We are a toy company that assembles small radio-controlled toys on its own lines, and we have our own tooling. Older children and beginners want one toy for the living room that both drives and flies. We need a motorcycle-shaped toy quadcopter: a sport motorcycle with a crouching rider that runs forward along a smooth floor, lifts off and flies.

It must stand unaided. It works with our existing 2.4 GHz handset and charges from our USB lead, 5 V with a 2.0 x 0.6 mm DC plug, without opening the toy. Owners change propellers by hand. They may reach the cell only with a tool, and no fastener may come loose when they do. A blocked rotor must stop by itself. Use is indoors and dry, at 5 to 35 °C, with frequent falls. Our line wants few different pieces, and connections that can't be swapped round.

| Target or limit | Value |
|---|---|
| Volume | 200,000 a year |
| Length, width over everything that turns, height | at most 140, 110, 90 mm |
| Mass ready to fly, with cell | 30 g |
| Supply | one 3.7 V rechargeable cell |
| Mean power in flight | 10 W |
| Flight on one charge | 0.11 h |
| Full-throttle lift | at least 1.5 times the weight |
| Control distance | 20 m |
| Charging time | at most 90 min |
| Blocked rotor | all motors off within 0.5 s |
| Fall on a hard floor | 1 m, cell stays in, nothing snaps |
| Standards | EN 71-1, EN IEC 62115 |

---

**What has to leave the ground**

Mass decides nearly everything. Four motors take 6.7 g, the cell 7.7 g, the mouldings about 17 g, and the board, leads and small parts about 3 g. That is about 34.5 g, over the 30 g target, so I size the drives for 34.5 g.

There are three load cases: hover, full throttle, and a 1 m fall. A fall that is stopped over 10 mm means 1000/10 = 100 times the weight.

**Moving along the floor**

A quadcopter with upright rotors can't push forward while it stands on two wheels, because it can't tip. I lean all four axes 22° toward the nose. With a floor friction of 0.3, sliding starts at a thrust of 0.3 x 34.5 / (sin 22° + 0.3 cos 22°) = 16 gf. Lift-off needs 34.5 / cos 22° = 37 gf, so there is a wide band for driving. The price is that the toy hovers with its nose 22° up.

| Choice | Taken | Alternative | Why it loses |
|---|---|---|---|
| Floor drive | leaning rotors | fifth motor on a wheel | 1.7 g more before any gears, on a mass that is already over |
| Wheels | fixed open rings that slide | turning wheels with spokes | the rotor arms cross the openings |
| Motor | 6 x 15 mm coreless | 7 mm can of the same length | 4 x 1.7 g x (49/36 - 1) = 2.5 g more |
| Body split | left and right halves | upper and lower shells | treads and engine relief face sideways and would need slides |

**Rotors that reach into the wheels**

The rings are 47 mm across, 15.2 mm wide and 78 mm apart, with 37.2 mm openings. The 41 mm propellers stand 54 mm apart across the toy, so left and right tips pass 13 mm from each other. Each blade comes within 6.5 mm of the middle plane, which is 1.1 mm inside the ring's side face. The open ring gives it that room and keeps the width at 95 mm.

One arm frame carries the two motors beside each ring. All axes are parallel, so front and rear frames are the same piece turned half round. Its T-shaped tongue, 2.6 mm thick, is squeezed by 0.09 mm between jaws in the body halves. Full thrust gives 2 x 0.17 N x 18.9 mm = 6.4 N mm at the neck. On 7.2 x 2.6 mm that is 0.8 MPa, so crashes matter here and thrust doesn't. A fall taken by one arm frame alone, 34.5 g x 100 = 34 N, would give 79 MPa, over twice what PP bears, so the neck must be thickened or the blow led past it.

**Keeping the weight on the thrust line**

The four thrusts add up to one leaning line through the middle of the toy. The cell is the heaviest single piece, and its centre lies 23.6 mm above the floor, within 0.2 mm of that line. The whole toy's centre has still to be worked out; if it lies off the line, one pair of rotors must lift more. The rider is a hollow shell, and the body has windows where a cover or the rider hides it.

**Motor and cell**

Each propeller is driven directly. At 3.7 V I estimate 36,000 rpm, 1.1 A and 17 gf for each motor.

| For each motor | Needed | Available |
|---|---|---|
| Torque in hover | 0.77 x 34.5/68 = 0.39 mN m | 0.5 mN m lasting |
| Torque at full throttle | 1.1 A x 0.7 = 0.77 mN m | 1.0 mN m peak, so bursts only |

The bearings are the motor's own. The controller limits each motor to 1.5 A, 6 A in all. The 0.32 Ah, 25 C cell gives 8 A, and its plug is rated at 9 A.

**Thin skins without glue**

At this volume every shaped plastic piece is injection moulded. PP is 0.905 g/cm³ against 1.05 for ABS, which would add about 2.7 g at equal walls. PP also bends well at snaps. It glues badly, so the mouldings are screwed, pressed or snapped together.

| Pieces | Material | Process | What it asks of the shape |
|---|---|---|---|
| Body halves, rider halves | PP, 0.7 mm | injection moulding | sideways draft; ribs and bosses along the pull |
| Fairing | PP, 0.9 mm | injection moulding | upward draw, one slide for each lamp opening |
| Tail cowl, side panels | PP, 0.7 mm | injection moulding | cowl draws upward, panels sideways |
| Arm frames, pod caps | PP | injection moulding | draw along the motor axes |
| Propellers, two hands | PP | injection moulding | 0.7 mm blades |
| Skids | PA6 | injection moulding | parting follows the lattice |
| Battery door | PP | injection moulding | open channel, no slides |
| Foam pad | self-adhesive foam | die cutting | flat outline |
| Control board | FR4, four layers, 0.8 mm | etched, placed, reflowed | outline 32 x 18 mm |

Four 1.4 x 4 mm screws and two pressed pins join the body halves. A 0.6 mm lap aligns them round the rings.

The skids are PA6, because their barbs must bite into the softer PP sockets and their thin bars must bend without snapping. The shoes hang 0.2 mm above the plane of the rings, so the toy rests on its rings and leans about 0.3° on one shoe.

**The cell and its door**

The bay is 28 mm long for a 27 mm cell. In the fall, the cell presses on the door with 7.7 g x 100 = 7.6 N, so the door is a channel with two flanges. An M1.6 screw closes it. The screw's 1.1 mm waist turns in a 1.3 mm hole that its thread can't fall through.

**Leads, lamps and radio**

Motor leads run in a groove under each brace. Three ribs narrow it from 0.5 to 0.4 mm, to grip the leads and keep them out of the blades. They end in keyed plugs. The aerial rises into the helmet, and the charging socket sits in the backpack, so the door stays shut for charging. The small tail switch feeds only the controller, sensors and radio, and pull-downs hold the motors off without them. The board reads each motor's current and stops all four after 0.2 s of stall, if the motor draws over 0.8 A.

**Building it and getting back in**

1. Lay down the right half. Fit the board with its soldered leads, then switch, lamps, battery socket and door nut.
2. Push the motors into the arm frames, snap on the caps, press both frames into their jaws and plug in.
3. Close the left half and drive the screws from the right.
4. Fit side panels, fairing and cowl, then the rider's halves round the charging socket.
5. Press in the skids. Press on the propellers while backing up each motor through the pod's open foot.
6. Plug in the cell, stick the foam pad under it, push it up, swing in the door and turn its screw.

Owners can change the cell and the propellers. A new motor means opening the body past the rider's barbed pegs, which is workshop work.

**Check against the brief**

| Target | Verdict |
|---|---|
| 200,000 a year | moulding suits it, but cavities for 4 x 200,000 = 800,000 pod caps and the line's time per toy aren't worked out yet; one arm frame and one skid serve both places |
| 140 x 110 x 90 mm | met with bare propellers: 125 x 95 x 80 mm; their guards may add (110 - 95) / 2 = 7.5 mm a side |
| 30 g | missed: about 34.5 g; the 4.5 g too much is over a quarter of the 17 g of mouldings, whose walls are already thin, so a question to the buyer: may the toy weigh that, plus its propeller guards? |
| One 3.7 V cell | met |
| 10 W mean | to be tested; steady hover is about 4 x 0.56 A x 2.4 V = 5.4 W |
| 0.11 h | to be tested: 0.32 Ah x 3.7 V / 10 W = 0.118 h, using nearly the whole charge |
| Lift 1.5 times weight | to be tested with the guards on: 4 x 17 / 34.5 = 1.97 by estimate without them |
| 20 m control, existing handset | to be tested |
| 90 min charge | to be tested: 0.32 / 0.28 A = 69 min, plus the taper at the end |
| Blocked rotor, 0.5 s | 0.2 s is set, but a rotor blocked at under 0.8 A isn't stopped: the controller must catch that too; to be tested |
| 1 m fall, at 5 to 35 °C | the arm frame's neck must change first; then to be tested; PP is least tough at 5 °C |
| Stands unaided | met: on rings 78 mm apart, with a shoe 33.7 mm out on each side |
| Runs along the floor, lifts off and flies | to be tested; needs 16 and 37 gf of an estimated 68 gf |
| Charging lead, toy closed | met: 2.0 x 0.6 mm socket in the backpack |
| Cell by tool, screw captive | met for the tool; the thread overlaps its hole by only (1.6 - 1.3) / 2 = 0.15 mm a side, so the screw's hold is to be tested |
| Propellers by hand | to be tested; the pod must be held, not the body |
| Connections can't be swapped | missed in part: keyed plugs prevent reversal, but the four motor sockets are alike and need a check on the line; clockwise and anticlockwise motors must get different keys on plug and socket, and the rear leads must be too short for the front sockets. That makes two kinds of motor, and the nest that holds an arm frame on the line must take each kind's plug only beside its own pod; either propeller also fits every shaft, so the two kinds of motor need different shafts, with hubs to match |
| EN 71-1, EN IEC 62115 | missed with open blades, whose tips fingers can reach; to be tested once the propellers have their guards |

The weak spots are the mass, the open blades, the arm frame's neck, full throttle above the motors' lasting torque, and the slender skids. The controller must time the full-throttle bursts, and the skids' 1 mm bars need a sum for landing on one shoe. The cell also stays connected to the board when the switch is off, so its drain in storage must be worked out. The open blades need a hoop round each propeller that keeps fingers off the tips. At over 41 mm it can't pass through a ring's 37.2 mm opening with the arm frame, so it must be a piece of its own, fitted once the body is closed; its shape and its cost in mass and lift have to be worked out.

The model that follows still has bare propellers, the weak arm frame necks and four like sockets and shafts, and can't be released like that.

design.py (build123d, millimetres) builds the pieces and their assembly, and ends with product, the parts list, where each made piece names the folder of its shop programs. Its other words: bodies: what moves as one, the first standing still; joins: how the copies of a body hold; joints: a tree, each at 0 in the pose drawn; holds_by: the pair that keeps a setting, or hand, or load; stops: copies that meet at the end of a range; cables: drawn only; order: each copy with the way it comes from, and how far; show: about six seconds of the product at work; yearly: how many are made in a year; spec: the ratings, loads, sizes and flows of such a product; turn: leaves its place by turning; drives: what moves each axis; balances: it walks, flies, swims or balances. Part 1 of 3:

FILE: design.py
"""Flying motorcycle: a toy quadcopter with two hubless rings, a rider and four leaning rotors.

+x points to the tail and the rider's left is -y. Side outlines are (x, z); "half" and "out" are distances from the middle plane.
"""
import functools
import math

from build123d import *


WALL = 0.7
COVER = 0.9  # fairing, in the same red PP as the other covers
LID = 0.7  # side panels, cowl and battery door, in PP
RIB, POST = 0.75, 0.9  # ribs that stand free, and narrow ones that take a load
DRAFT, RIB_DRAFT = 1.5, 0.6
GAP = 0.08  # between a cover and what it lies on
RELIEF = 0.3  # cuffs, straps and plates
PAST = 1.0  # how far a half's forms run past the middle plane before they are trimmed
LEAN_OF_DRAFT = math.tan(math.radians(DRAFT))

# Rings
RING_X, RING_R, RING_BORE, RING_HALF, CROWN_R = 39, 23.5, 18.6, 7.6, 9.6
TREAD_PITCH, TREAD_DEPTH, TREAD_WIDTH = 33.5, 0.25, 0.55
TREAD = [(22.95, -11.5), (21.1, -7.8), (21.1, 7.8), (22.95, 11.5)]  # radius, angle
TREADS = {-1: (139.5, 4), 1: (-32, 5)}  # front and rear ring: first angle, count
RING_SLOTS = {-1: (-6.6, 13), 1: (-10.5, 12.5)}  # from and to, along x from the ring's middle
RING_SLOT_OUT = (1.5, 5.3)
LAP, LAP_PLAY = 0.6, 0.02  # round the rings a lip of the left half lies in a rebate of the right one
LAP_ARCS = {-1: [(121, 149), (165, 265), (275, 315)], 1: [(231, 265), (275, 449)]}  # clear of screws and gates
BULKHEAD_R, BULKHEAD_ANGLES = 19, (-28, -9, 10)  # shuts the front ring off from the cell's bay

# Frame, flank, seat and fender
FRAME_HALF = 6.8
BELLY = [(-26.4, 7.95), (1, 10.1), (12, 9.4), (31, 4.9)]
BELLY_CREASE = [(-17.5, 17.3), (-8, 16.9), (2, 16.3)]
FRAME = [(39, 23.5), (27.5, 38), (25, 43), (26, 49.5), (24, 51.6), (16, 46.8), (8, 44), (-14, 44), (-30, 36)]
FLANK = [(-34, 39, 50.1, 11.5, 45, 3, 3), (-27, 34, 52.2, 11.7, 44.5, 2.6, 3), (-20, 28, 55.3, 11.7, 43.5, 2.3, 2.7), (-12, 26, 58.6, 11.6, 43, 2.2, 2.4), (-4, 28, 58.8, 11.2, 43.5, 2.2, 2.4), (4, 32, 56.5, 9.8, 45, 2.2, 2.4)]
FLANK_END = 8
FLANK_COVE = (18.1, 20.6, 13)  # the flank stands clear of the front ring: radius at the middle, radius further out, and where
FLOW_LEADER = ((-26.5, -12), 43.2, 10.6)  # a low rib inside the flank's crest leads the melt to the nose: from and to, z, out
SEAT = [(3, 39.6, 48, 8.2, 43, 4, 3), (10, 40.8, 48.5, 8.5, 44, 4, 3), (18, 44, 50.5, 8.5, 46.8, 4, 3), (23, 46.6, 55.5, 8.2, 49.5, 4, 3), (26, 48.8, 58.4, 7.8, 52, 4, 3), (29, 52.5, 58.4, 7.0, 55, 3.5, 3)]
SEAT_RIM = [(15.5, 44.7), (19.5, 46.6), (23.6, 49.4), (26.6, 53.5), (27.2, 59.5)]
PYLON, PYLON_HALF = [(20, 40), (37.3, 43), (37.3, 54), (23, 52)], 3.6
FENDER, FENDER_HALF = [(36.3, 53.7), (39, 52.6), (44, 51.8), (48.8, 49.2), (49.6, 51.5), (45.5, 54.8), (39.3, 56.5)], 2.7

# Engine relief
CRANK, CRANK_D, CRANK_HUB_D, CRANK_DIMPLE_R = (-9.8, 19.5), 8.4, 2.8, 2.9
CRANK_ARM = [(-7.8, 21.9), (3.1, 20.6), (2.3, 18.3), (-7.8, 17.1)]
CYLINDER = [(-7.4, 27.0), (-2.2, 32.0), (0.4, 31.2), (5.0, 23.9), (3.0, 21.6)]
FIN_COUNT, FIN_PITCH, FIN_WIDTH, FIN_ANGLE = 9, 1.3, 0.8, 44
SIDE_PLATE = [(11.2, 37.6), (18.4, 40.9), (19.3, 39.2), (12.4, 33.5), (11.2, 34.5)]
BOLTS = [(13.4, 36.9), (16.1, 33.3)]
FOOT_PEGS = [(14.2, 18.3, 2.6, 11.8), (12.4, 13, 2.9, 8.2)]  # x, z, diameter, out
RIVETS = [(14.8, 15.6), (17.4, 17.4), (17, 14.8), (15.5, 12.6)]

# Nose: U-shaped levels (tip x, tip z, rise toward the tail, half width, and how much a wall counts at the tip and at the side)
NOSE = [(-52.5, 44.8, -0.06, 14.2, 1.25, 1.03), (-51.4, 47, 0.03, 13.9, 1.4, 1.06), (-49.3, 49.5, 0.12, 13.0, 1.72, 1.22), (-45.5, 52.6, 0.22, 10.9, 2.7, 1.55)]
NOSE_END = -19
NOSE_REAR = [(-34.2, 42.4), (-29.8, 50.2), (-27, 52.4), (-22.4, 53.1), (-26.4, 59.4)]
NOSE_CREASE = [(-39, 51.2), (-34, 52.1), (-29, 53.3), (-23, 54.9)]
SCREEN = [(-46.0, 50.5, 52.4, 1.2, 51.4, 2, 2), (-44.8, 49.5, 54.1, 3.2, 51.5, 2, 2), (-42, 48, 56.9, 5.8, 51.5, 2, 2.1), (-37, 48, 60.1, 8.4, 52.5, 2, 2.2), (-31, 49, 62.2, 10.0, 54, 2, 2.2), (-24, 50, 62.5, 10.8, 55, 2, 2.2)]
SCREEN_REAR = ((-26, 57), (-29.4, 62.5))
DASH, DASH_HALF = [(-32.6, 47), (-32, 51.7), (-27.5, 55), (-25.2, 55), (-22.4, 50.5)], 8.3  # joins the nose to the tank, between the hands
NOSE_MOUTH = (8.6, 4.9)  # half axes of the opening from the nose into the front ring
HOOK_X, HOOK_Z, HOOK, HOOK_ROOM_OUT = -26.3, (51.9, 58), 0.7, 8.2  # the fairing hooks behind the nose
LAMP, LAMP_CORNER = [(-49.2, 48.1), (-45, 49.2), (-39, 49.8), (-32.3, 50), (-35.8, 45.5), (-41, 45.8), (-46, 46.8)], 0.5
LAMP_TIP, LAMP_FLOOR = (-48.4, 48.1), [(-45, 48), (-43.5, 48.5), (-40, 48.9), (-37, 49), (-38, 46.9), (-41, 46.9), (-43.6, 47.4)]  # of the bowl
LAMP_HOLE = [(-42.8, 47.5), (-42.6, 48.5), (-39, 48.8), (-39.4, 47.1)]

# Tail: corners (x, half, z) of the cowl's facets
TAIL_SEAM, TAIL_CREASE, TAIL_FRONT = (27.9, 7.95, 47.2), (30.7, 7.2, 54.5), (31.4, 4.9, 60.1)
TAIL_TIP, TAIL_REAR, TAIL_LOW, TAIL_EDGE = (47.8, 3.7, 61.8), (45.1, 2.6, 64.4), (38, 5.8, 52.3), (46.6, 3.9, 63.0)
COWL_FRONT, COWL_STEP = [(27.4, 46), (29.2, 52.6), (29.75, 62)], (47.5, 62.9)
DECK_X, DECK_ENDS, DECK_HALVES, DECK_T = 35.8, (-4.2, 8.4), (3.8, 1.8), 0.7
DECK_LIP, DECK_LIP_L, DECK_PLAY = 0.65, 4, 0.04  # the cowl snaps under it

# Side panel
PANEL_R = 20.5  # its front edge follows the ring
PANEL_ANGLES = (8, 72)
PANEL_NOSE, PANEL_CORNER, PANEL_TIP, PANEL_REAR = (-31.6, 45.0), (-23.6, 39.3), (-16.4, 7.9, 20.8), (-6.4, 9.0, 30.2)
PANEL_ARCH = [(-11.5, 41.3), (-2, 39.3)]
PANEL_RAIL = [(9, 38.4), (19, 42.6), (27.4, 47.2)]  # its lower edge
PANEL_STRIP = 1.8
SCOOP_TOP, SCOOP_PEAK, SCOOP_FRONT = (-19.2, 13.0, 37.8), (-13.4, 12.0, 31.4), (-18.8, 11.8, 28.1)
SCOOP_NOSE, SCOOP_BROW = (-23.4, 12.7, 36.4), (-19.4, 11.5, 39.2)
SCOOP_BACK = (-13.2, 33.0)
PANEL_PEGS, PANEL_PEG_D = [(-16.6, 29), (17.5, 42.9)], 1.3

# Rider: hulls are rows (x, bottom, top, half, widest at z, fullness below, above); limbs are joints (x, z, radius, out)
HELMET = [(-21.3, 61.2, 77.4, 7.5, 69.5, 2.1, 2), (-18, 60.3, 78.8, 8.9, 70, 2.1, 2), (-15, 60.9, 79.1, 9.2, 70.3, 2.1, 2), (-12, 62.3, 78.5, 8.8, 70.5, 2, 2)]
HELMET_ENDS = (4.2, 6.8)
PEAK, PEAK_ENDS = [(-23.5, 72.1, 76.7, 7.0, 72.8, 4, 2), (-20.5, 72.7, 78.2, 8.5, 73.6, 4, 2), (-17.5, 73.4, 79.2, 8.9, 74.6, 4, 2), (-14.5, 74.2, 78.6, 8.0, 75.3, 4, 2)], (4.7, 2.5)
CREST, CREST_ENDS = [(-19, 76, 79.5, 3.2, 78.2, 2, 3.5), (-16, 76, 80.0, 4.3, 78.3, 2, 3.5), (-12.5, 75, 79.4, 3.9, 77.6, 2, 3.5)], (2.4, 3.2)
VISOR = [(-28, 72.6), (-19.6, 73.3), (-16, 70.8), (-17.2, 67.4), (-20.5, 65.1), (-28, 64.4)]
VISOR_PLATE, VISOR_PIVOT = [(-19.3, 73.9), (-14.7, 74.8), (-15.3, 70.9)], (-16.3, 72.9)
HELMET_ROLL = [(-20.5, 59.4), (-14.8, 63), (-9.9, 67.6), (-5.2, 74.6)]
NECK, NECK_ENDS = [(-10.5, 57.5, 70.6, 6.6, 64, 2.2, 2.2), (-6, 57, 71, 7.6, 64, 2.2, 2.2)], (3, 3)
TORSO = [(-6.5, 54, 70.2, 10.0, 62, 2.4, 2.4), (-1, 53.5, 70.0, 11.1, 61.5, 2.5, 2.5), (6, 53, 67.3, 10.4, 59.5, 2.5, 2.5), (13, 50, 63.4, 8.3, 56.5, 2.4, 2.4)]
TORSO_ENDS = (5.6, 8.2)
TORSO_STRAP, SHOULDER_STRAP = [(1.5, 54), (6.5, 59.5), (9.5, 66)], [(-12.8, 58), (-10, 65.5), (-5.5, 68), (1, 67.6)]
PACK_AT, PACK_ANGLE = (8.6, 69.2), -25
PACK, PACK_ENDS = [(-7.8, -6, 0.35, 6.0, -2.2, 5, 5), (0, -6.5, 0.4, 7.2, -2.4, 5, 5), (8, -5.6, 0.35, 7.6, -2.2, 5, 5)], (2.4, 2.4)
PACK_PLATES = [(0.35, [(-6.4, 3.5), (5.8, 5.9), (7.5, 4.7)]), (0.9, [(0.3, 3.8), (5.4, 4.6), (6.5, 3.7)])]  # height; corners along the pack, half width
JACK_AT, JACK_NOSE, JACK_BODY, JACK_SHOULDER = 3.4, (4, 3.6, 1), (4, 4.6, 6.5), 0.1  # charging socket in the pack
JACK_BORE, JACK_PIN, JACK_DEPTH, JACK_TAGS = 2.1, 0.5, 7, (-1.2, 1.2)  # for the DC plug 2.0 x 0.6
CRADLE_OUT, CRADLE_LIP = 1.2, 1.5  # the socket's cradle reaches so near the middle plane, and so far up the socket's ends
UPPER_ARM = [(-5.7, 61.2, 4.8, 10.0), (-5.5, 56, 4.2, 11.0), (-5.3, 50.5, 3.6, 12.2)]
SHOULDER_PAD = [(-13, 58.6), (1, 56.8), (1, 68), (-13, 68)]
FOREARM = [(-6.5, 48.5, 3.6, 12.5), (-12, 48.3, 3.45, 12.8), (-18, 48.3, 2.9, 13.0), (-22, 48.5, 2.8, 12.9)]
ELBOW = [(-5.1, 49.8, 4.3, 12.1), (-6.8, 48.4, 4.0, 12.5)]
FIST = [(-22.8, 48.7, 3.3, 13.2), (-25.3, 48.3, 3.3, 12.6)]
BAR_END, FINGER_RADII = (-23.2, 48.3), (2.1, 3.2, 4.3)
THIGH = [(14.5, 54.6, 6.2, 3.6), (9.5, 49.8, 6.1, 7.2), (3.4, 43.6, 5.1, 10.2)]
KNEE = [(2.6, 42.2, 5.8, 10.3), (2.5, 39.6, 5.6, 10.3)]
KNEE_RIM = [(-3.6, 37.2), (1, 36.2), (5, 38), (8.6, 42.6)]
SHIN = [(3, 38.5, 4.9, 10.1), (7.4, 30.5, 4.6, 8.6), (10.6, 24.6, 3.7, 7.4)]
BOOT = [(12, 23.8, 4.1, 7.9), (8.5, 20.4, 4.3, 7.7), (5.4, 16.8, 3.1, 7.4)]
SOLE = ((5.3, 13.4), (16.4, 23.4))
SEAT_RELIEF, SEAT_RELIEF_OUT = [(16.1, 48.2), (19.8, 49.4), (21.2, 52.6), (19, 53.4), (15.7, 50.8)], 5.7  # where the shell would run out to a feather edge
RIDER_PINS, RIDER_PEGS, RIDER_PEG_D = [(-14.6, 77), (14.6, 62.6)], [(-6, 47.6), (8, 20.4)], 1.6
RIDER_PIN_L = 2.4
RIDER_PEG_OUTS = [(15.95, 11.5, 10.1), (11.55, 7.0, 6.1)]  # root, shoulder and the inside of the body's wall

# Drives: sizes lie in the leaning frame whose origin is midway between the tops of two caps, x toward the body
LEAN, ROTOR_Y, FRONT_CAPS, REAR_CAPS = 22, 27, (-39, 24.5), (38.7, 25.5)
MOTOR_D, MOTOR_L, SHAFT_D, SHAFT_OUT, MOTOR_NOSE_D = 6, 15, 0.8, 4.5, 2.2
CAP_D, CAP_H, CAP_T, CAP_HOLE = 8.4, 3.0, 0.7, 4.2
LOOP_ANGLES, LOOP_W, LOOP_WINDOW, LOOP_T, LOOP_ROOT, LOOP_BAR, BARB = (70, 190, 310), 3.4, 1.8, 0.7, -1.0, 0.9, 0.38
LOOP_RELIEF = 0.4  # between a loop and the cap's wall, so that the loop springs freely
POD_D, POD_FOOT, POD_SEAT, POD_GRIP, POD_LEDGE_D = 8.1, -18.2, 5.9, 2.8, 4.8
POD_BORE, POD_RIB_R = (6.66, 6.5), 0.6  # at the mouth and at the slots; four crush ribs carry the can
POD_SLOT_W, POD_SLOT_TOP = 2.2, -11.2
ARM_TOP, ARM_H = -3.8, 3.6
CROSSBAR_X, CROSSBAR_T = -1.3, 1.0
BRACE, BRACE_T = [(3.1, 26.6), (10.3, 12.2), (16.2, 2.6)], 2.0  # x, y
GROOVE_W, GROOVE_DEPTH = 0.5, 1.9  # under each brace, for the motor's two leads
PINCH, PINCH_R, PINCH_AT = 0.1, 0.5, (6.5, 10.5, 14.5)  # ribs in the groove squeeze the leads by so much; their radius, and their places along the brace
ROOT_X, ROOT_TOP, ROOT_HALF = 15.4, 1.2, 3.6
EARS, EAR_HALF, TONGUE_T = (19.7, 23.6), 5.7, 2.6  # the root's T-shaped tongue, pressed between the jaws of both halves
JAW_START, JAW_OUT, JAW_T = 18.9, 2, 0.85  # the jaws reach so near the middle plane; the leads pass between them
ARM_PADS = [(5.1, 22.6), (9.2, 14.4), (16.3, 2.9)]
PROP_R, HUB_D, HUB_H, BLADE_Z, BLADE_T = 20.5, 3.2, 4.5, 3.1, 0.7  # blades as thin as the mould fills
HUB_BORE, HUB_DEPTH = 0.75, 3.6  # blind: the shaft's tip stops the hub 0.4 above the motor's bush
HUB_GRIP, HUB_GUIDE = 1.6, 0.82  # only the bore's end is tight, so that a propeller can be pulled off by hand
BLADE = [(1.0, 2.2, 36), (3, 3.0, 33), (6, 4.8, 27), (10, 6.1, 21), (14, 6.3, 17), (17.3, 5.3, 14), (19.4, 3.5, 13), (PROP_R, 1.2, 12)]  # radius, chord, pitch angle
BLADE_ANGLES = {"front left": -20, "front right": 40, "rear right": 8, "rear left": 29}

# Skids
SKID_X, SKID_ROOT_X, SKID_ROOT_Z, SKID_PEG_D, SKID_FLANGE_D = 1.2, 17.7, 11.1, 1.8, 3.8
SKID_APEX, SKID_HUB_OUT, SKID_BRACES_OUT, SKID_BAR = (3.5, 33), 24.4, (20.5, 29.6), 1.0
SKID_TOP, SKID_UNDER = [(20, 8.3), (31.5, 3.0), (34, 2.5)], [(19.6, 6.7), (29.4, 1.3)]  # out, z
SHOE_OUT, SHOE_SIZE, SHOE_Z = 33.7, (15.6, 7.6), (0.2, 1.5)

# Inside
SCREW_D, SCREW_L, SCREW_HEAD_D, PILOT_D, BOSS_D, WELL_D, WELL_FLOOR = 1.4, 4, 2.7, 1.1, 2.8, 3.0, 1.0
RING_SCREWS, RING_PIN, RING_BOSS_R = [(-1, 157), (-1, -30), (1, 220)], (1, -15), 20.9  # ring, angle
BOSS_CORE = 4.6  # depth of the pilots: as deep as the ring's crown allows
BODY_SCREW, TAIL_PIN = (-23.6, 48.3), (33.5, 48.3)
WINDOWS = [  # they save mass where something else covers the body
    [(-1.2, 42.6), (-0.8, 39), (4.6, 38.6), (7.6, 42.6), (11.6, 46), (17.2, 48.6), (17.2, 53), (7.5, 58.5), (-8.4, 61), (-8.4, 56), (3, 55), (5, 52.6), (3.4, 48.6)],  # rider's trunk and thigh
    [(-20.6, 45.9), (-8.4, 45.6), (-9.6, 50.7), (-13.2, 50.7), (-14.2, 49.3), (-20.6, 49.8)],  # forearm
    [(-8.3, 49.6), (-2, 49.6), (-2, 54.4), (-8.3, 54.5)],  # upper arm
    [(0.4, 35), (8.8, 35), (10.6, 31), (12.6, 26), (12.6, 24.3), (10.3, 24.3), (10.3, 22.6), (6.8, 22.6), (5.6, 26.6)],  # shin
    [(3.6, 16.6), (5, 15.2), (8, 18), (5.2, 20.6)],  # boot
    [(-18.2, 27.4), (-16.4, 22.4), (-14.9, 24), (-14.9, 27.4)], [(-12.7, 25.4), (-9.2, 28.7), (-12.7, 28.7)],  # scoop
    [(-43.6, 50.2), (-39, 50.8), (-31.4, 51), (-28, 53.5), (-28, 55.4), (-43.6, 52)], [(-53, 46), (-48.6, 46), (-49.4, 48.7), (-45.2, 50.1), (-45.2, 51.3), (-53, 51.3)],  # fairing
    [(33.6, 58.4), (39.4, 60.2), (40.5, 56.6), (37.3, 53.6), (29.9, 49.8), (29.9, 56.4), (31.4, 56.4), (32.4, 53.4), (34.9, 54)], [(42.4, 61.3), (43, 59), (45.2, 61.1), (44.4, 61.9)],  # cowl
]
PIN_D, PIN_L, TIGHT, BARBED = 1.4, 2.1, 0.09, 0.22  # how much a pressed peg, and its barb, exceed the hole
LEAD_IN = (0.25, 0.6)  # flare and depth at the mouth of a seat
CELL_SIZE, CELL_X, CELL_Z = (27, 8, 20), 0.6, 13.6  # a pouch 802025, 2 longer over its protection board
CELL_HEAD, CELL_WRAP, CELL_TAB = (4, 3.5), 3, (6.5, 5, 0.2)  # the board's end is thinner, up to the tape that holds the leads; the pull tab
BAY_L, BAY_WALL, BAY_GUIDES, SHELF_L = 28, 0.85, (-5.2, 11), 2.6  # the bay takes a pack 1 longer, 0.5 higher and swollen by a tenth
PAD_SIZE, PAD_CORNER, PAD_X, PAD_Z = (14, 6, 1.5), 1, -0.5, 12.6  # soft sponge, squeezed by a third
DOOR_ENDS, DOOR_HALF, DOOR_SCREW_X, DOOR_SEAT_Z, DOOR_SEAT_T = (-19.4, 20.8), 4.6, 18.2, 11, 0.9
DOOR_FLANGE, DOOR_PLAY, DOOR_TABLE = 1.0, 0.2, (-9.2, 13.8)  # the cell lies on the flat table
DOOR_TONGUE, DOOR_TONGUE_Z, DOOR_TONGUE_FALL = (2.2, 5), (9.9, 10.65), 0.3  # the tongue falls with the belly
CAPTIVE_D, CAPTIVE_L, CAPTIVE_HEAD, WAIST, KEEPER_D = 1.6, 4, (3.2, 1.3), (1.1, 1.5), 1.3  # the door's screw; its waist turns in a hole that keeps the thread
NUT_FLATS, NUT_T = 3.2, 1.3
SOCKET_X, SOCKET_TOP, SOCKET_SIZE = -16.4, 19.4, (4.2, 6.2, 6.5)
PLUG_SIZE, PLUG_IN, PLUG_GRIP = (3.0, 4.8, 6.5), 4.0, 1.3
BOARD = [(-19, 36.2), (13, 36.2), (13, 47.2), (6, 54.2), (-15.4, 54.2), (-19, 50.6)]
BOARD_T, BOARD_CORNER, BOARD_HOLE, BOARD_Y, BOARD_PEG, BOARD_SCREW = 0.8, 1, 1.7, 1.3, (-15.8, 51), (10.8, 38.3)
MOTOR_SOCKETS, MOTOR_SOCKET_Z = {"front left": -15.6, "front right": -10.3, "rear left": 0.6, "rear right": 5.9}, 39.1  # JST ACH, keyed
ACH_PITCH, ACH_MOUTH, ACH_RISE = 1.2, 2.35, 0.7  # the leads leave so far below a socket's middle and above the board
WIRE_PADS = {  # solder holes of the board, plus first
    "battery": [(-6.1, 37.8), (-3.5, 37.8)], "charge": [(0.6, 53), (-1, 53)], "aerial": [(4.2, 52.8)], "switch": [(10.8, 47.2), (9.6, 48.4)],
    "nose lamp": [(-17.7, 47.8), (-17.7, 46.2)], "front lamp": [(-17.7, 44.4), (-17.7, 42.8)], "rear lamp": [(11.7, 45), (11.7, 43.4)],
}
LEAD_D, SIGNAL_D, POWER_D = 0.5, 0.5, 1.0  # AWG 32, 32 and 26 over the sleeve
RING_LED_ANGLES, RING_LED_R = {-1: 50, 1: 130}, 19.8
NOSE_LED = (-36.6, 48.6)
LED_5, LED_3 = (4.8, 5.8, 5.1), (3.0, 3.8, 4.3)  # dome, flange, height over the flange
SWITCH_SIZE, SWITCH_LEVER, SWITCH_TRAVEL, SWITCH_PITCH = (8.5, 3.7, 3.5), (3.4, 1.3, 4), 2, 2.5


# ---------------------------------------------------------------- forms
def side(out):
    """The sketch plane of side outlines, so far to the left of the middle."""
    return Plane.XZ.offset(out)


def at(x, out, z):
    return Vector(x, -out, z)


def grown(points, by):
    """A polygon with every side moved outward."""
    corners = [Vector(*p) for p in points]
    way = math.copysign(1, sum(a.cross(b).Z for a, b in zip(corners, corners[1:] + corners[:1])))
    normals = [(b - a).normalized().cross(Vector(0, 0, way)) for a, b in zip(corners, corners[1:] + corners[:1])]
    return [tuple(p + (m + n) * (by / (1 + m.dot(n))))[:2] for p, m, n in zip(corners, normals[-1:] + normals, normals)]


def outline(points, smooth=0.0):
    with BuildSketch() as sketch:
        with BuildLine():
            if smooth:
                FilletPolyline(*points, radius=smooth, close=True)
            else:
                Polyline(*points, close=True)
        make_face()
    return sketch.sketch.face()


def stripe(points, width):
    """A band along a curve through points of the side view, drawn out with draft."""
    middle = Edge.make_spline([Vector(*p) for p in points])
    spots = [(middle.position_at(k / 8), middle.tangent_at(k / 8).cross(Vector(0, 0, 1))) for k in range(9)]
    wires = []
    for out, half in ((-2, width / 2 + 0.17), (18, width / 2 - 0.07)):
        a, b = (Edge.make_spline([p + n * half * way for p, n in spots]) for way in (1, -1))
        wires.append(side(out) * Wire([a, Edge.make_line(a @ 1, b @ 1), b, Edge.make_line(b @ 0, a @ 0)]))
    return Solid.make_loft(wires, ruled=True)


def prism(face, start=-2.0, end=25.0):
    """A side outline drawn straight out, along the pull of the tools."""
    return Solid.extrude(side(start) * face, Vector(0, start - end, 0))


def across(points, reach=30):
    """An outline (out, z), drawn along x."""
    return Solid.extrude(Face(Wire.make_polygon([at(-reach, out, z) for out, z in points])), Vector(2 * reach, 0, 0))


def plinth(points, start, end, grow=0.0):
    """A side outline drawn out with draft: it has its size at the start and narrows toward the end."""
    loss = abs(end - start) * LEAN_OF_DRAFT * 0.7
    return Solid.make_loft([side(out) * Wire.make_polygon(grown(points, by)) for out, by in ((start, grow), (end, grow - loss))], ruled=True)


def post(x, z, d, start, end, taper=0.0):
    """A round along the pull, d across at its start."""
    plane = Plane(at(x, start, z), x_dir=(1, 0, 0), z_dir=(0, -math.copysign(1, end - start), 0))
    length = abs(end - start)
    return Solid.make_cone(d / 2, d / 2 - length * math.tan(math.radians(taper)), length, plane) if taper else Solid.make_cylinder(d / 2, length, plane)


def slab(face, half, edge, inset=0.0):
    """A side outline with draft and a rounded outer edge."""
    with BuildPart() as form:
        with BuildSketch(side(-PAST)):
            add(face)
            if inset:
                offset(amount=-inset, kind=Kind.INTERSECTION)
        extrude(amount=half + PAST - inset, taper=DRAFT)
        if edge - inset > 0.2:
            fillet(form.faces().sort_by(Axis.Y)[0].edges(), edge - inset)
    return form.part.solid()


def below(shape, plane, inset=0.0):
    """What lies behind a plane, whose normal points outward."""
    return shape.cut(Solid.make_box(400, 400, 200, plane.offset(-inset).shift_origin(plane.offset(-inset).from_local_coords((-200, -200, 0)))))


def facet(a, b, c, outward):
    """The plane through three corners (x, out, z)."""
    a, b, c = at(*a), at(*b), at(*c)
    normal = (b - a).cross(c - a)
    return Plane(a, z_dir=normal if normal.dot(at(*outward)) > 0 else -normal)


def slope(a, b, outward, lean=DRAFT):
    """The plane on a line of the side view, with draft."""
    normal = Vector(b[1] - a[1], 0, a[0] - b[0]).normalized()
    normal *= math.copysign(1, normal.dot(Vector(outward[0], 0, outward[1])))
    return Plane(at(a[0], 0, a[1]), z_dir=normal + Vector(0, -math.tan(math.radians(lean)), 0))


def gem(planes, inset=0.0, start=-PAST):
    """A faceted form: all that lies behind the planes."""
    form = Solid.make_box(140, 30, 100, Plane((-70, -start - 30, -5)))
    for plane in planes:
        form = below(form, plane, inset)
    return form.solid()


def evened(rows, count):
    """Rows at even steps, on curves that pass through the given ones and never overshoot them."""
    steps = [math.hypot(b[0] - a[0], max(abs(v - u) for u, v in zip(a[1:4], b[1:4]))) for a, b in zip(rows, rows[1:])]
    rates = [[(v - u) / h for u, v in zip(a, b)] for a, b, h in zip(rows, rows[1:], steps)]
    slopes = [rates[0], *([2 * p * q / (p + q) if p * q > 0 else 0 for p, q in zip(a, b)] for a, b in zip(rates, rates[1:])), rates[-1]]
    for i in range(count):
        s, k = i * sum(steps) / (count - 1), 0
        while k < len(steps) - 1 and s > steps[k]:
            s, k = s - steps[k], k + 1
        t, h = s / steps[k], steps[k]
        yield [(1 + 2 * t) * (1 - t) ** 2 * a + t * (1 - t) ** 2 * h * p + t * t * (3 - 2 * t) * b + t * t * (t - 1) * h * q for a, b, p, q in zip(rows[k], rows[k + 1], slopes[k], slopes[k + 1])]


def lobe(rows, inset, ends, origin=(0, 0), angle=0.0):
    """A lofted bulge that draws sideways. Rows: (along, low, high, rise, crest, fullness low, fullness high, base).
    Each section is an arch that rises from base, on a drafted skirt down to the middle plane. ends: the depth of a dome beyond each end, 0 for a flat end, None for one that is trimmed later."""
    rate = lambda k, i: (rows[min(k + 1, len(rows) - 1)][i] - rows[max(k - 1, 0)][i]) / (rows[min(k + 1, len(rows) - 1)][0] - rows[max(k - 1, 0)][0])
    rows = [[r[0], r[1] + inset * math.hypot(1, rate(k, 1)), r[2] - inset * math.hypot(1, rate(k, 2)), r[3] - inset * math.hypot(1, rate(k, 3) + rate(k, 7)), *r[4:]] for k, r in enumerate(rows)]
    rows = [[*r[:4], min(max(r[4], 0.8 * r[1] + 0.2 * r[2]), 0.2 * r[1] + 0.8 * r[2]), *r[5:]] for r in rows if r[3] > 0.3 and r[2] - r[1] > 0.6]
    for way, depth in zip((-1, 1), ends):
        rows = rows[::way]
        s, low, high, rise, crest, *rest = rows[-1]
        if depth:
            rows += [[s + way * (depth - inset) * math.sqrt(1 - f * f), crest + (low - crest) * f, crest + (high - crest) * f, rise * f, crest, *rest] for f in (0.9, 0.75, 0.55, 0.35, 0.2, 0.08)]
        elif depth is not None:
            rows[-1][0] -= way * inset
        rows = rows[::way]
    along, across = (Vector(math.cos(a), 0, math.sin(a)) for a in (math.radians(angle), math.radians(angle + 90)))
    first, last, wires = rows[0][0], rows[-1][0], []
    for s, low, high, rise, crest, full_low, full_high, base in evened(rows, 22):
        arch = []
        for k in range(9):
            cos, sin, full = math.cos(k * math.pi / 8), abs(math.sin(k * math.pi / 8)), full_low if k < 4 else full_high
            swell = 1 + 0.026 * (2 / full) ** 2
            arch.append((crest + ((low if k < 4 else high) - crest) * swell * round(abs(cos), 9) ** (2 / full), base + rise * swell * round(sin, 9) ** (2 / full)))
        drop = min(0.4 * rise, (base + PAST) / 3)
        skirt = [base - drop, (base - drop - PAST) / 2, -PAST]
        arch = [(arch[0][0], h) for h in skirt[::-1]] + arch + [(arch[-1][0], h) for h in skirt]
        poles = []
        for k, (v, h) in enumerate(arch):
            spread = LEAN_OF_DRAFT * (base - h)
            wider = spread * (-1 if k < 7 else 1) * (1 if h <= base else min(1, abs(v - crest) / max(high - low, 1) * 2))
            poles.append(at(origin[0], h, origin[1]) + along * (s + spread * (2 * (s - first) / (last - first) - 1)) + across * (v + wider))
        curve = Edge.make_bspline(poles, [0, 0, 0, *range(13), 12, 12, 12], 3)
        wires.append(Wire([curve, Edge.make_line(poles[-1], poles[0])]))
    return Solid.make_loft(wires)


def hull(rows, inset=0.0, ends=(0, 0)):
    """A form that lies across the middle plane, along x."""
    return lobe([(*row, 0) for row in rows], inset, ends)


def limb(joints, inset=0.0):
    """An arm or leg through its joints, with round ends."""
    x0, z0 = joints[0][:2]
    turn = math.atan2(joints[-1][1] - z0, joints[-1][0] - x0)
    rows = []
    for x, z, r, out in joints:
        s, v = (x - x0) * math.cos(turn) + (z - z0) * math.sin(turn), (z - z0) * math.cos(turn) - (x - x0) * math.sin(turn)
        rows.append((s, v - r, v + r, r, v, 2, 2, out))
    return lobe(rows, inset, (joints[0][2], joints[-1][2]), (x0, z0), math.degrees(turn))


def common(a, b):
    """What two forms share, as one shape."""
    shared = a.intersect(b)
    return Compound(shared.solids())


def fused(*forms):
    whole = forms[0]
    for form in forms[1:]:
        whole = whole.fuse(form)
    return whole


def block(x, y, z, plane=Plane.XY):
    """A box between two values on each axis."""
    return Solid.make_box(*(abs(b - a) for a, b in (x, y, z)), plane.offset(min(z))).translate(plane.x_dir * min(x) + plane.y_dir * min(y))


def leaning(x, z, angle):
    """A frame at a point of the side view, with its x axis rising at the angle."""
    a = math.radians(angle)
    return Plane((x, 0, z), x_dir=(math.cos(a), 0, math.sin(a)), z_dir=(-math.sin(a), 0, math.cos(a)))


def rectangle(x, z, plane=Plane.XY):
    """Corners in the side view of a rectangle that is square to a frame."""
    return [(p.X, p.Z) for p in (plane.from_local_coords((u, 0, w)) for u, w in ((x[0], z[0]), (x[1], z[0]), (x[1], z[1]), (x[0], z[1])))]


def wall(corners, top):
    """A drafted wall inside a half, from the shell to its top."""
    spread = (15 - top) * math.tan(math.radians(RIB_DRAFT))
    return Solid.make_loft([side(out) * Wire.make_polygon(grown(corners, by)) for out, by in ((15, spread), (top, 0))], ruled=True)


def rib(x, z, top, plane=Plane.XY):
    return wall(rectangle(x, z, plane), top)


def notch(x, z, mouth, floor, plane=Plane.XY):
    """A seat in ribs whose tops lie at its mouth, with a lead-in."""
    flare, depth = LEAD_IN
    levels = ((-PAST, flare), (mouth, flare), (mouth + depth, 0), (floor, 0))
    return Solid.make_loft([side(out) * Wire.make_polygon(grown(rectangle(x, z, plane), by)) for out, by in levels], ruled=True)


def crease(form, line, width, rise):
    """A low ridge on a form along a line of the side view; it fades out toward its first point."""
    on = lambda x, z, proud: form.find_intersection_points(Axis(at(x, 30, z), (0, 1, 0)))[0][0] + Vector(0, -proud, 0)
    return Solid.make_loft([Wire.make_polygon([on(x, z - width, -0.15), on(x, z, rise if k else -0.05), on(x, z + width, -0.15)]) for k, (x, z) in enumerate(line)])


def boss(x, z, d, top):
    """A drafted boss inside a half, d across at its top."""
    return post(x, z, d + 2 * (18 - top) * math.tan(math.radians(RIB_DRAFT)), 18, top, RIB_DRAFT)


def round_ring(end, radius, angle):
    """A point of the side view, by radius and angle about the front (-1) or rear (1) ring."""
    return end * RING_X + radius * math.cos(math.radians(angle)), RING_R + radius * math.sin(math.radians(angle))


# ---------------------------------------------------------------- the skin of the motorcycle (left half)
FRONT_FRAME = leaning(*FRONT_CAPS, LEAN)
REAR_FRAME = leaning(*REAR_CAPS, LEAN)
DECK_SLOPE = (TAIL_REAR[2] - TAIL_FRONT[2]) / (TAIL_REAR[0] - TAIL_FRONT[0])
DECK_FRAME = leaning(DECK_X, TAIL_FRONT[2] + (DECK_X - TAIL_FRONT[0]) * DECK_SLOPE, math.degrees(math.atan(DECK_SLOPE)))
PACK_FRAME = leaning(*PACK_AT, PACK_ANGLE)
SWITCH_TOP = -LID - GAP - WALL - 0.15
RIGHT_OF_MIDDLE = block((-80, 80), (0, 30), (-10, 100))


@functools.cache
def ring(end, inset=0.0):
    """The crowned ring as a full disc; its bore is cut last."""
    r, top, centre = CROWN_R - inset, RING_HALF - inset, RING_R - CROWN_R
    on_crown = lambda out: (centre + math.sqrt(r * r - (out + 0.25) ** 2), -out)
    axis = Axis((end * RING_X, 0, RING_R), (0, 1, 0))
    with BuildPart() as form:
        with BuildSketch(Plane(axis.position)):
            with BuildLine():
                ThreePointArc(on_crown(-PAST), on_crown(top / 2), on_crown(top))
                Polyline(on_crown(top), (0, -top), (0, PAST), on_crown(-PAST))
            make_face()
        revolve(axis=axis)
    return form.part.solid().rotate(axis, 180 if end > 0 else 0)


@functools.cache
def frame_outline():
    with BuildSketch() as sketch:
        with BuildLine():
            arch = ThreePointArc(*BELLY[:3])
            TangentArc(BELLY[2], BELLY[3], tangent=arch % 1)
            Polyline(BELLY[3], *FRAME, BELLY[0])
        make_face()
    return sketch.sketch.face()


@functools.cache
def frame(inset=0.0):
    return slab(frame_outline(), FRAME_HALF, 1.3, inset)


def cove(inset=0.0):
    inner, outer, out = FLANK_COVE
    flare = 2 * (outer - inner) / out
    return Solid.make_cone(inner + inset - flare, outer + inset + flare, out + 4, Plane(at(-RING_X, -2, RING_R), x_dir=(-1, 0, 0), z_dir=(0, -1, 0)))


@functools.cache
def flank(inset=0.0):
    """Tank and upper side."""
    return hull(FLANK, inset, (0, FLANK_END)).cut(cove(inset)).solid()


@functools.cache
def seat(inset=0.0):
    return hull(SEAT, inset)


def nose_plane(level):
    x, z, rise = NOSE[level][:3]
    return slope((x, z), (x + 10, z + 10 * rise), (0, 1 if level else -1), DRAFT if level == 0 else 0)


@functools.cache
def nose_form(inset):
    """The fairing's form, run on a little above and below its edges."""
    beyond = lambda a, b, f: tuple(u + (u - v) * f for u, v in zip(a, b))
    wires = []
    for x, z, rise, half, at_tip, at_side in (beyond(NOSE[0], NOSE[1], 0.5), *NOSE[1:-1], beyond(NOSE[-1], NOSE[-2], 0.15 + 0.18 * inset)):
        tip, half = x + inset * at_tip, half - inset * at_side
        poles = [at(u, out, z + rise * (u - x)) for u, out in ((tip - 0.15, -PAST), (tip + 0.9, 0.52 * half), (tip + 0.38 * (NOSE_END - tip), 0.98 * half), (NOSE_END, half), (NOSE_END, -PAST))]
        wires.append(Wire([Edge.make_bezier(*poles[:4]), Edge.make_line(poles[3], poles[4]), Edge.make_line(poles[4], poles[0])]))
    return Solid.make_loft(wires)


def behind_nose(inset=0.0):
    """All that lies behind the fairing's rear edge."""
    return plinth([(NOSE_REAR[0][0] - 2, 39), *NOSE_REAR[1:], (-26.4, 66), (-10, 66), (-10, 39)], 16, -2, inset + 0.2)


def lamp_bowl(inset=0.0):
    """The hollow of a headlamp, from its floor out through the bezel."""
    floor, mouth = facet((-45, 4.4, 48), (-37, 7.8, 49), (-37, 7.8, 47), (0, 1, 0)), facet((-48.4, 7.0, 48), (-32.6, 14.6, 50), (-32.6, 14.6, 46), (0, 1, 0))
    on = lambda plane, points: Wire.make_polygon([plane.intersect(Axis((x, 0, z), (0, 1, 0))) for x, z in points])
    return Solid.make_loft([on(floor.offset(-inset), grown(LAMP_FLOOR, inset)), on(mouth, grown([LAMP_TIP, *LAMP[1:]], inset - 0.35))], ruled=True)


@functools.cache
def nose(inset=0.0):
    """What the fairing lies on."""
    form = below(nose_form(COVER + GAP + inset), nose_plane(0), inset).cut(behind_nose(inset))
    form = below(form, slope(*SCREEN_REAR, (1, 1)), inset + 0.1)
    return (form.cut(lamp_bowl(inset)) if inset else form).solid()


def dash(inset=0.0):
    return plinth(DASH, -PAST, DASH_HALF - inset, -inset)


def throat(inset, drop):
    """The section of the nose so far under the screen, drawn straight up."""
    faces = below(nose_form(inset + 0.04), nose_plane(-1), drop).faces().filter_by(GeomType.PLANE)
    return Solid.extrude(faces.sort_by(Axis.Z)[-1], Vector(0, 0, drop + 1.15))


def nose_mouths():
    """They open the nose toward the ring and the screen, so that no wall ends in a feather edge."""
    low = Solid.extrude(Face(Wire(Edge.make_ellipse(*NOSE_MOUTH, Plane((-RING_X, 0, 43.4))))), Vector(0, 0, 3.4))
    return [low, below(throat(COVER + GAP + WALL, 0.15), slope(*SCREEN_REAR, (1, 1)), 1.2)]


@functools.cache
def screen(inset=0.0):
    form = below(hull(SCREEN, inset, (None, None)), slope(*SCREEN_REAR, (1, 1)), inset)
    x, z, rise = NOSE[-1][:3]
    return below(form, slope((x, z), (x + 10, z + 10 * rise), (0, -1), 0.7), GAP + inset).solid()


def tail_planes():
    flat = lambda corner: (corner[0], corner[2])
    return [facet(TAIL_SEAM, TAIL_CREASE, TAIL_TIP, (0, 1, 0)), facet(TAIL_CREASE, TAIL_EDGE, TAIL_FRONT, (0, 1, 1)), slope(flat(TAIL_FRONT), flat(TAIL_REAR), (0, 1)), slope(flat(TAIL_REAR), flat(TAIL_TIP), (1, 1), 6)]


def tail_underside(lean):
    """Two planes through the cowl's lower edge that meet in a keel."""
    return [facet(a, b, (a[0], 0, a[2] - a[1] * math.tan(math.radians(lean))), (1, 0, -1)) for a, b in ((TAIL_SEAM, TAIL_LOW), (TAIL_LOW, TAIL_TIP))]


@functools.cache
def tail(inset=0.0):
    """What the cowl lies on, with the undertray."""
    return gem([plane.offset(-LID - GAP) for plane in tail_planes()] + tail_underside(9) + [side(FRAME_HALF - 0.1), slope((21, 44), (27.6, 57), (-1, 0))], inset)


def deck(grow, bottom, top):
    """The switch deck's outline between two heights."""
    (x0, x1), (y0, y1) = DECK_ENDS, DECK_HALVES
    corners = grown([(x0, -y0), (x1, -y1), (x1, y1), (x0, y0)], grow)
    return Solid.extrude(DECK_FRAME.offset(bottom) * outline(corners), DECK_FRAME.z_dir * (top - bottom))


def deck_lip():
    """Fullest midway along the deck, where the cowl's side can spring; its top is the lead-in."""
    (x0, x1), (y0, y1) = DECK_ENDS, DECK_HALVES
    beside = lambda x, lip: (x, -(y0 + (y1 - y0) * (x - x0) / (x1 - x0)) - lip)
    first, last = ((x0 + x1 + way * DECK_LIP_L) / 2 for way in (-1, 1))
    level = lambda z, lip: DECK_FRAME.offset(z) * Wire.make_polygon([beside(x0 + 0.3, -0.35), beside(first, lip), beside(last, lip), beside(x1 - 0.3, -0.35), ((x0 + x1) / 2, -0.5)])
    return Solid.make_loft([level(DECK_PLAY, DECK_LIP), level(DECK_PLAY + 0.1, DECK_LIP), level(DECK_T + GAP - 0.02, 0.1)], ruled=True)


@functools.cache
def body_form(inset=0.0):
    rings = [ring(end, inset) if inset else treaded_ring(end) for end in (-1, 1)]
    return fused(frame(inset), *rings, slab(outline(PYLON, 1.5), PYLON_HALF, 1.2, inset), flank(inset), seat(inset), tail(inset), slab(outline(FENDER, 0.85), FENDER_HALF, 0.4, inset), nose(inset), dash(inset), screen(inset))


def tread(end, angle, width=TREAD_WIDTH):
    """One U-shaped groove."""
    path = [round_ring(end, r, angle + a) for r, a in TREAD]
    inner, outer = grown(path, -width / 2), grown(path, width / 2)
    ends = [[tuple(Vector(*path[k]) + Vector(*row[j]) - Vector(*path[j]))[:2] for row in (outer, inner)] for k, j in ((0, 1), (3, 2))]
    return [ends[0][0], outer[1], outer[2], ends[1][0], ends[1][1], inner[2], inner[1], ends[0][1]]


def ring_slot(end, down=1.0):
    (first, last), (inner, outer) = RING_SLOTS[end], RING_SLOT_OUT
    with BuildPart() as slot:
        with BuildSketch(Plane.XY.offset(-down)):
            with Locations((end * RING_X + (first + last) / 2, -(inner + outer) / 2)):
                SlotOverall(last - first, outer - inner)
        extrude(amount=7.5 + down)
    return slot.part


def treaded_ring(end):
    first, count = TREADS[end]
    grooves = Compound([prism(outline(tread(end, first + k * TREAD_PITCH))) for k in range(count)])
    return ring(end).cut(grooves.cut(ring(end, TREAD_DEPTH)))


def relief_hollows():
    """The wall follows the larger reliefs."""
    floor = FRAME_HALF - WALL + RELIEF
    return [post(*CRANK, CRANK_D - 2 * WALL - 0.2, 5, floor + RELIEF), *(plinth(corners, 5, floor, -WALL) for corners in (CRANK_ARM, CYLINDER, SIDE_PLATE))]


def engine_relief():
    """Crank cover, cylinder, side plate, pegs and rivets on the frame."""
    root, face = FRAME_HALF - 0.2, FRAME_HALF
    x, z = CRANK
    cover = post(x, z, CRANK_D, root, face + 0.6, 10).cut(*(post(x + CRANK_DIMPLE_R * math.cos(k * math.pi / 2), z + CRANK_DIMPLE_R * math.sin(k * math.pi / 2), 1.0, face + 1, face + 0.2, 8) for k in range(4)))
    fins = leaning(*CYLINDER[0], FIN_ANGLE)
    cylinder = prism(outline(CYLINDER), root, face + 0.6).cut(*(prism(outline(rectangle((-2, 12), (-(k + 1) * FIN_PITCH, -k * FIN_PITCH - FIN_WIDTH), fins)), face + 0.25, face + 1) for k in range(FIN_COUNT - 1)))
    forms = [cover, post(x, z, CRANK_HUB_D, root, face + 1.3, 8), prism(outline(CRANK_ARM), root, face + RELIEF), cylinder, prism(outline(SIDE_PLATE), root, face + RELIEF)]
    forms += [post(x, z, 2.2, root, face + 0.6).cut(post(x, z, 1.3, face + 1, face + 0.35)) for x, z in BOLTS]
    forms += [post(x, z, d, root, out, 2) for x, z, d, out in FOOT_PEGS] + [post(x, z, 1.1, root, face + 0.4, 18) for x, z in RIVETS]
    return forms


@functools.cache
def body_skin():
    with BuildPart() as skin:
        add(body_form())
        add(crease(frame(), BELLY_CREASE, 1.2, 0.15))
        add(patch(seat, stripe(SEAT_RIM, 1.5)))
        add([deck(0, -LID - GAP - 0.4, GAP + DECK_T), deck_lip()])
        add(common(nose_form(0.15), prism(outline(grown(LAMP, -GAP), LAMP_CORNER - GAP))))  # lamp bezel: the fairing snaps over it
        add(lamp_bowl(), mode=Mode.SUBTRACT)
        for form in engine_relief():
            add(form)
        add(RIGHT_OF_MIDDLE, mode=Mode.SUBTRACT)
    return skin.part


# ---------------------------------------------------------------- the skin of the rider (left half)
def patch(form, zone, rise=RELIEF):
    """A cuff, strap or pad: the form, raised inside a zone."""
    return common(form(-rise), zone)


def cached_limb(joints):
    return functools.cache(lambda inset=0.0: limb(joints, inset))


def cached_hull(rows, ends):
    return functools.cache(lambda inset=0.0: hull(rows, inset, ends))


helmet, neck, torso = cached_hull(HELMET, HELMET_ENDS), cached_hull(NECK, NECK_ENDS), cached_hull(TORSO, TORSO_ENDS)
upper_arm, elbow, forearm, fist, thigh, knee, shin = map(cached_limb, (UPPER_ARM, ELBOW, FOREARM, FIST, THIGH, KNEE, SHIN))


def pack_top(height, lean=1):
    return slope(*rectangle((-5, 5), (height, 5), PACK_FRAME)[:2], (0, 1), lean)

@functools.cache
def pack(inset=0.0):
    """The backpack with the two plates that stand on it."""
    forms = [below(lobe([(*row, 0) for row in PACK], inset, PACK_ENDS, PACK_AT, PACK_ANGLE), pack_top(0), inset)]
    for height, corners in PACK_PLATES:
        half = grown([(corners[0][0] - 0.2, PAST + inset), *((s, -out) for s, out in corners), (corners[-1][0] + 0.2, PAST + inset)], -inset)
        forms.append(below(Solid.extrude(PACK_FRAME.offset(-2) * outline(half), PACK_FRAME.z_dir * 4), pack_top(height), inset))
    return fused(*forms).solid()


@functools.cache
def boot(inset=0.0):
    return below(limb(BOOT, inset), slope(*SOLE, (1, -1)), inset).solid()


def shoulder_pad(inset=0.0):
    return patch(upper_arm, plinth(SHOULDER_PAD, -2, 18, 0.2 - inset), 0.25 - inset)


def head(inset=0.0):
    """The helmet with its sunken visor, its peak and its crest."""
    form = helmet(inset).cut(plinth(VISOR, 14, -2, inset + 0.15).cut(helmet(inset + RELIEF)))
    return fused(form, hull(PEAK, inset * 1.35, PEAK_ENDS), hull(CREST, inset * 1.15, CREST_ENDS))


@functools.cache
def rider_form(inset=0.0):
    return fused(*(form(inset) for form in (torso, neck, head, pack, thigh, knee, shin, boot, upper_arm, shoulder_pad, elbow, forearm, fist)))


@functools.cache
def rider_skin():
    band = lambda a, b, width: stripe([a, b], width)
    fingers = [stripe([(BAR_END[0] + r * math.cos(math.radians(a)), BAR_END[1] + r * math.sin(math.radians(a))) for a in (140, 182, 225)], 0.7) for r in FINGER_RADII]
    with BuildPart() as skin:
        add(rider_form())
        add(patch(helmet, plinth(VISOR_PLATE, 5, 12), 0.2))
        add(post(*VISOR_PIVOT, 1.8, 8.2, 9.5, 6))
        add(patch(helmet, stripe(HELMET_ROLL, 1.5)))
        add(patch(torso, stripe(TORSO_STRAP, 1.3)))
        add(patch(torso, stripe(SHOULDER_STRAP, 1.0), 0.25))
        add(patch(upper_arm, band((-12, 54.2), (1, 52.9), 1.0), 0.45))
        add(patch(forearm, band((-17.3, 43), (-16.7, 54), 2.2), 0.35))  # cuff
        add(patch(forearm, band((-8.6, 43), (-11.6, 54), 1.0), 0.45))
        for finger in fingers:
            add(patch(fist, finger))
        add(post(*BAR_END, 2.2, 15.9, 17.4, 6))
        add(patch(thigh, band((-0.5, 51.6), (12, 42.6), 1.5), 0.4))
        add(patch(shin, band((-1, 30.2), (13, 36.2), 2.0)))
        add(patch(boot, band((4, 13.4), (16.6, 24.8), 1.1), 0.25))  # welt of the sole
        add(patch(knee, stripe(KNEE_RIM, 0.9), 0.25))
        add(post(3.2, 40.2, 1.5, 15.5, 16.4, 6))  # knee pad's stud
        add(RIGHT_OF_MIDDLE, mode=Mode.SUBTRACT)
    return skin.part


# ---------------------------------------------------------------- body halves
def body_screws():
    return [*(round_ring(end, RING_BOSS_R, angle) for end, angle in RING_SCREWS), BODY_SCREW]


def body_pins():
    end, angle = RING_PIN
    return [round_ring(end, RING_BOSS_R, angle), TAIL_PIN]


def skid_roots():
    return [(SKID_X + way * SKID_ROOT_X, SKID_ROOT_Z) for way in (-1, 1)]


def ring_led_frame(end):
    """On the front of the lamp's flange, with z toward the middle of the ring."""
    return leaning(*round_ring(end, RING_LED_R, RING_LED_ANGLES[end]), RING_LED_ANGLES[end] + 90)


NOSE_LED_FRAME = leaning(*NOSE_LED, 90)


def screw_well(x, z, grow=0.0):
    return post(x, z, WELL_D + 2 * grow, WELL_FLOOR - grow, 16, -RIB_DRAFT)


def belly_band(x, low, high):
    """A strip of the side view that follows the belly, between two distances inside it."""
    with BuildSketch() as band:
        add(frame_outline())
        offset(amount=-low, kind=Kind.INTERSECTION)
        with BuildSketch(mode=Mode.SUBTRACT):
            add(frame_outline())
            offset(amount=-high, kind=Kind.INTERSECTION)
        add(outline(rectangle(x, (0, 15))), mode=Mode.INTERSECT)
    return band.sketch.face()


def laps(right):
    """The lip of the left half, with a lead-in, or the rebate of the right one."""
    r = RING_R - WALL / 2 - 0.02
    lip = [(r - 0.43, 1.3), (r - LAP_PLAY, 0.2), (r - LAP_PLAY, 0), (r - LAP_PLAY - 0.03, 0.2 - LAP), (r - 0.17, -LAP), (r - 0.43, -LAP)]
    rebate = [(r - 1, -LAP), (r + 0.04, -LAP), (r - 0.05, LAP + 0.1), (r - 1, LAP + 0.1)]
    section, longer = (rebate, 0.5) if right else (lip, 0)
    for end, arcs in LAP_ARCS.items():
        for first, last in arcs:
            corners = [at(x, out, z) for radius, out in section for x, z in [round_ring(end, radius, first - longer)]]
            yield Solid.revolve(Face(Wire.make_polygon(corners)), last - first + 2 * longer, Axis((end * RING_X, 0, RING_R), (0, -1, 0)))


def bulkhead():
    inner, outer = ([round_ring(-1, r, angle) for angle in BULKHEAD_ANGLES] for r in (BULKHEAD_R, BULKHEAD_R + RIB))
    return wall(inner + outer[::-1], 0)


BAY_FRONT, BAY_REAR, BAY_TOP = CELL_X - BAY_L / 2, CELL_X + BAY_L / 2, CELL_Z + CELL_SIZE[2] + 0.05
SOCKET_MOUTH = SOCKET_TOP - SOCKET_SIZE[2]
NUT_Z = DOOR_SEAT_Z + RIB + 0.04
BOARD_FACE = BOARD_Y - BOARD_T
ARM_FRAMES = ((1, FRONT_FRAME), (-1, REAR_FRAME))


def bay_ribs():
    """The walls round the cell, ramped where it enters, and the cradle of its socket."""
    roof, front, rear = BAY_TOP + POST, SOCKET_X - SOCKET_SIZE[0] / 2, BAY_REAR + BAY_WALL
    ramp = [(BAY_FRONT, SOCKET_MOUTH + 1), (BAY_FRONT, SOCKET_TOP + RIB), (BAY_FRONT - BAY_WALL, SOCKET_TOP + RIB), (BAY_FRONT - BAY_WALL, SOCKET_MOUTH), (BAY_FRONT - 0.5, SOCKET_MOUTH)]
    ribs = [wall(ramp, 0), rib((BAY_FRONT - BAY_WALL, BAY_FRONT), (SOCKET_TOP, BAY_TOP - 1), 2.8)]
    ribs.append(wall([(BAY_REAR, roof), (BAY_REAR, CELL_Z + 0.4), (BAY_REAR + 1.3, NUT_Z), (rear + 1, NUT_Z + 0.7), (rear, CELL_Z + 0.6), (rear, roof)], 0))
    ribs += [rib((x, x + WALL), (9, CELL_Z + CELL_SIZE[2] / 2), DOOR_HALF) for x in BAY_GUIDES]
    ribs += [rib(x, (BAY_TOP, roof), 1.8) for x in ((BAY_GUIDES[0] - SHELF_L, BAY_GUIDES[0]), (rear - SHELF_L, rear))]
    ribs.append(rib((SOCKET_X - POST / 2, SOCKET_X + POST / 2), (SOCKET_MOUTH - 1, SOCKET_TOP + 1.2), PLUG_SIZE[1] / 2 + 0.1))
    ribs.append(rib((front - 2.3, front - 0.1), (SOCKET_TOP - 2, SOCKET_TOP - 2 + POST), 2))
    return [*ribs, bulkhead()]


def inner_ribs(right):
    """Bosses, saddles and ribs that stand in a half."""
    switch_l, switch_w, switch_h = SWITCH_SIZE
    ribs = [boss(x, z, WELL_D + 2 * WALL if right else BOSS_D, -0.5) for x, z in body_screws()]
    ribs += [boss(x, z, BOSS_D if right else PIN_D + 0.6, -0.5) for x, z in body_pins()]
    ribs += [boss(x, z, SKID_PEG_D + 2 * WALL, DOOR_HALF) for x, z in skid_roots()]
    for way, plane in ARM_FRAMES:  # jaws for the tongues of the arm frames
        hollow = plinth(rectangle((way * (EARS[0] + 0.1), way * (EARS[1] - WALL)), (ROOT_TOP - TONGUE_T + 0.1, ROOT_TOP - 0.1), plane), EAR_HALF - 1, 16)
        ribs.append(rib((way * JAW_START, way * (EARS[1] + WALL + 0.05)), (ROOT_TOP - TONGUE_T - JAW_T, ROOT_TOP + JAW_T), JAW_OUT, plane).cut(hollow))
    for way in (-1, 1):  # two ribs each carry the lamps and the switch
        ribs += [rib((way * 1.2, way * (1.2 + RIB)), (-2.1, 0.95), 1.2, ring_led_frame(end)) for end in (-1, 1)]
        ribs.append(rib((way * 0.7, way * (0.7 + POST)), (-2.1, 1.1), 0.7, NOSE_LED_FRAME))
        ribs.append(rib((way * (switch_l / 2 - 0.55), way * (switch_l / 2 + WALL + 0.05)), (SWITCH_TOP - switch_h - WALL - 0.1, SWITCH_TOP + 1), 0.7, DECK_FRAME))
    x, z, out = FLOW_LEADER
    ribs.append(rib(x, (z, z + WALL), out))
    ribs.append(rib((DOOR_ENDS[0] - 1, DOOR_ENDS[0] + 1.8), (9.2, 11), 3.4))  # ledge for the door
    cage = NUT_FLATS / 2 + 0.05 + RIB
    ribs.append(rib((DOOR_SCREW_X - cage, DOOR_SCREW_X + cage), (NUT_Z - RIB, NUT_Z + NUT_T + 0.1 + RIB), 0))  # cage of the door's nut
    ribs.append(rib((DOOR_SCREW_X + cage - 0.2, DOOR_SCREW_X + cage + 1.8), (NUT_Z - RIB, NUT_Z), 0))  # ties it to the rear ring's boss
    if right:
        ribs += [boss(*BOARD_SCREW, BOSS_D, BOARD_Y), boss(*BOARD_PEG, BOARD_HOLE + 0.7, BOARD_Y)]
    return ribs + bay_ribs()


def lamp_seat(plane, dome, flange):
    """The groove for the flange opens toward the lamp's axis, which leads it in."""
    flare = LEAD_IN[0]
    with BuildPart() as seat:
        with BuildSketch(Plane(plane.origin, x_dir=plane.x_dir, z_dir=-plane.y_dir)):
            Polygon((0, 1.4), (dome / 2 + 0.05, 1.4), (dome / 2 + 0.05, flare + 0.05), (flange / 2 + 0.05, 0.03), (flange / 2 + 0.05, -1.03), (dome / 2 - 0.2, -1.05 - flare), (0, -1.05 - flare), align=None)
        revolve(axis=Axis(plane.origin, plane.z_dir))
    return seat.part
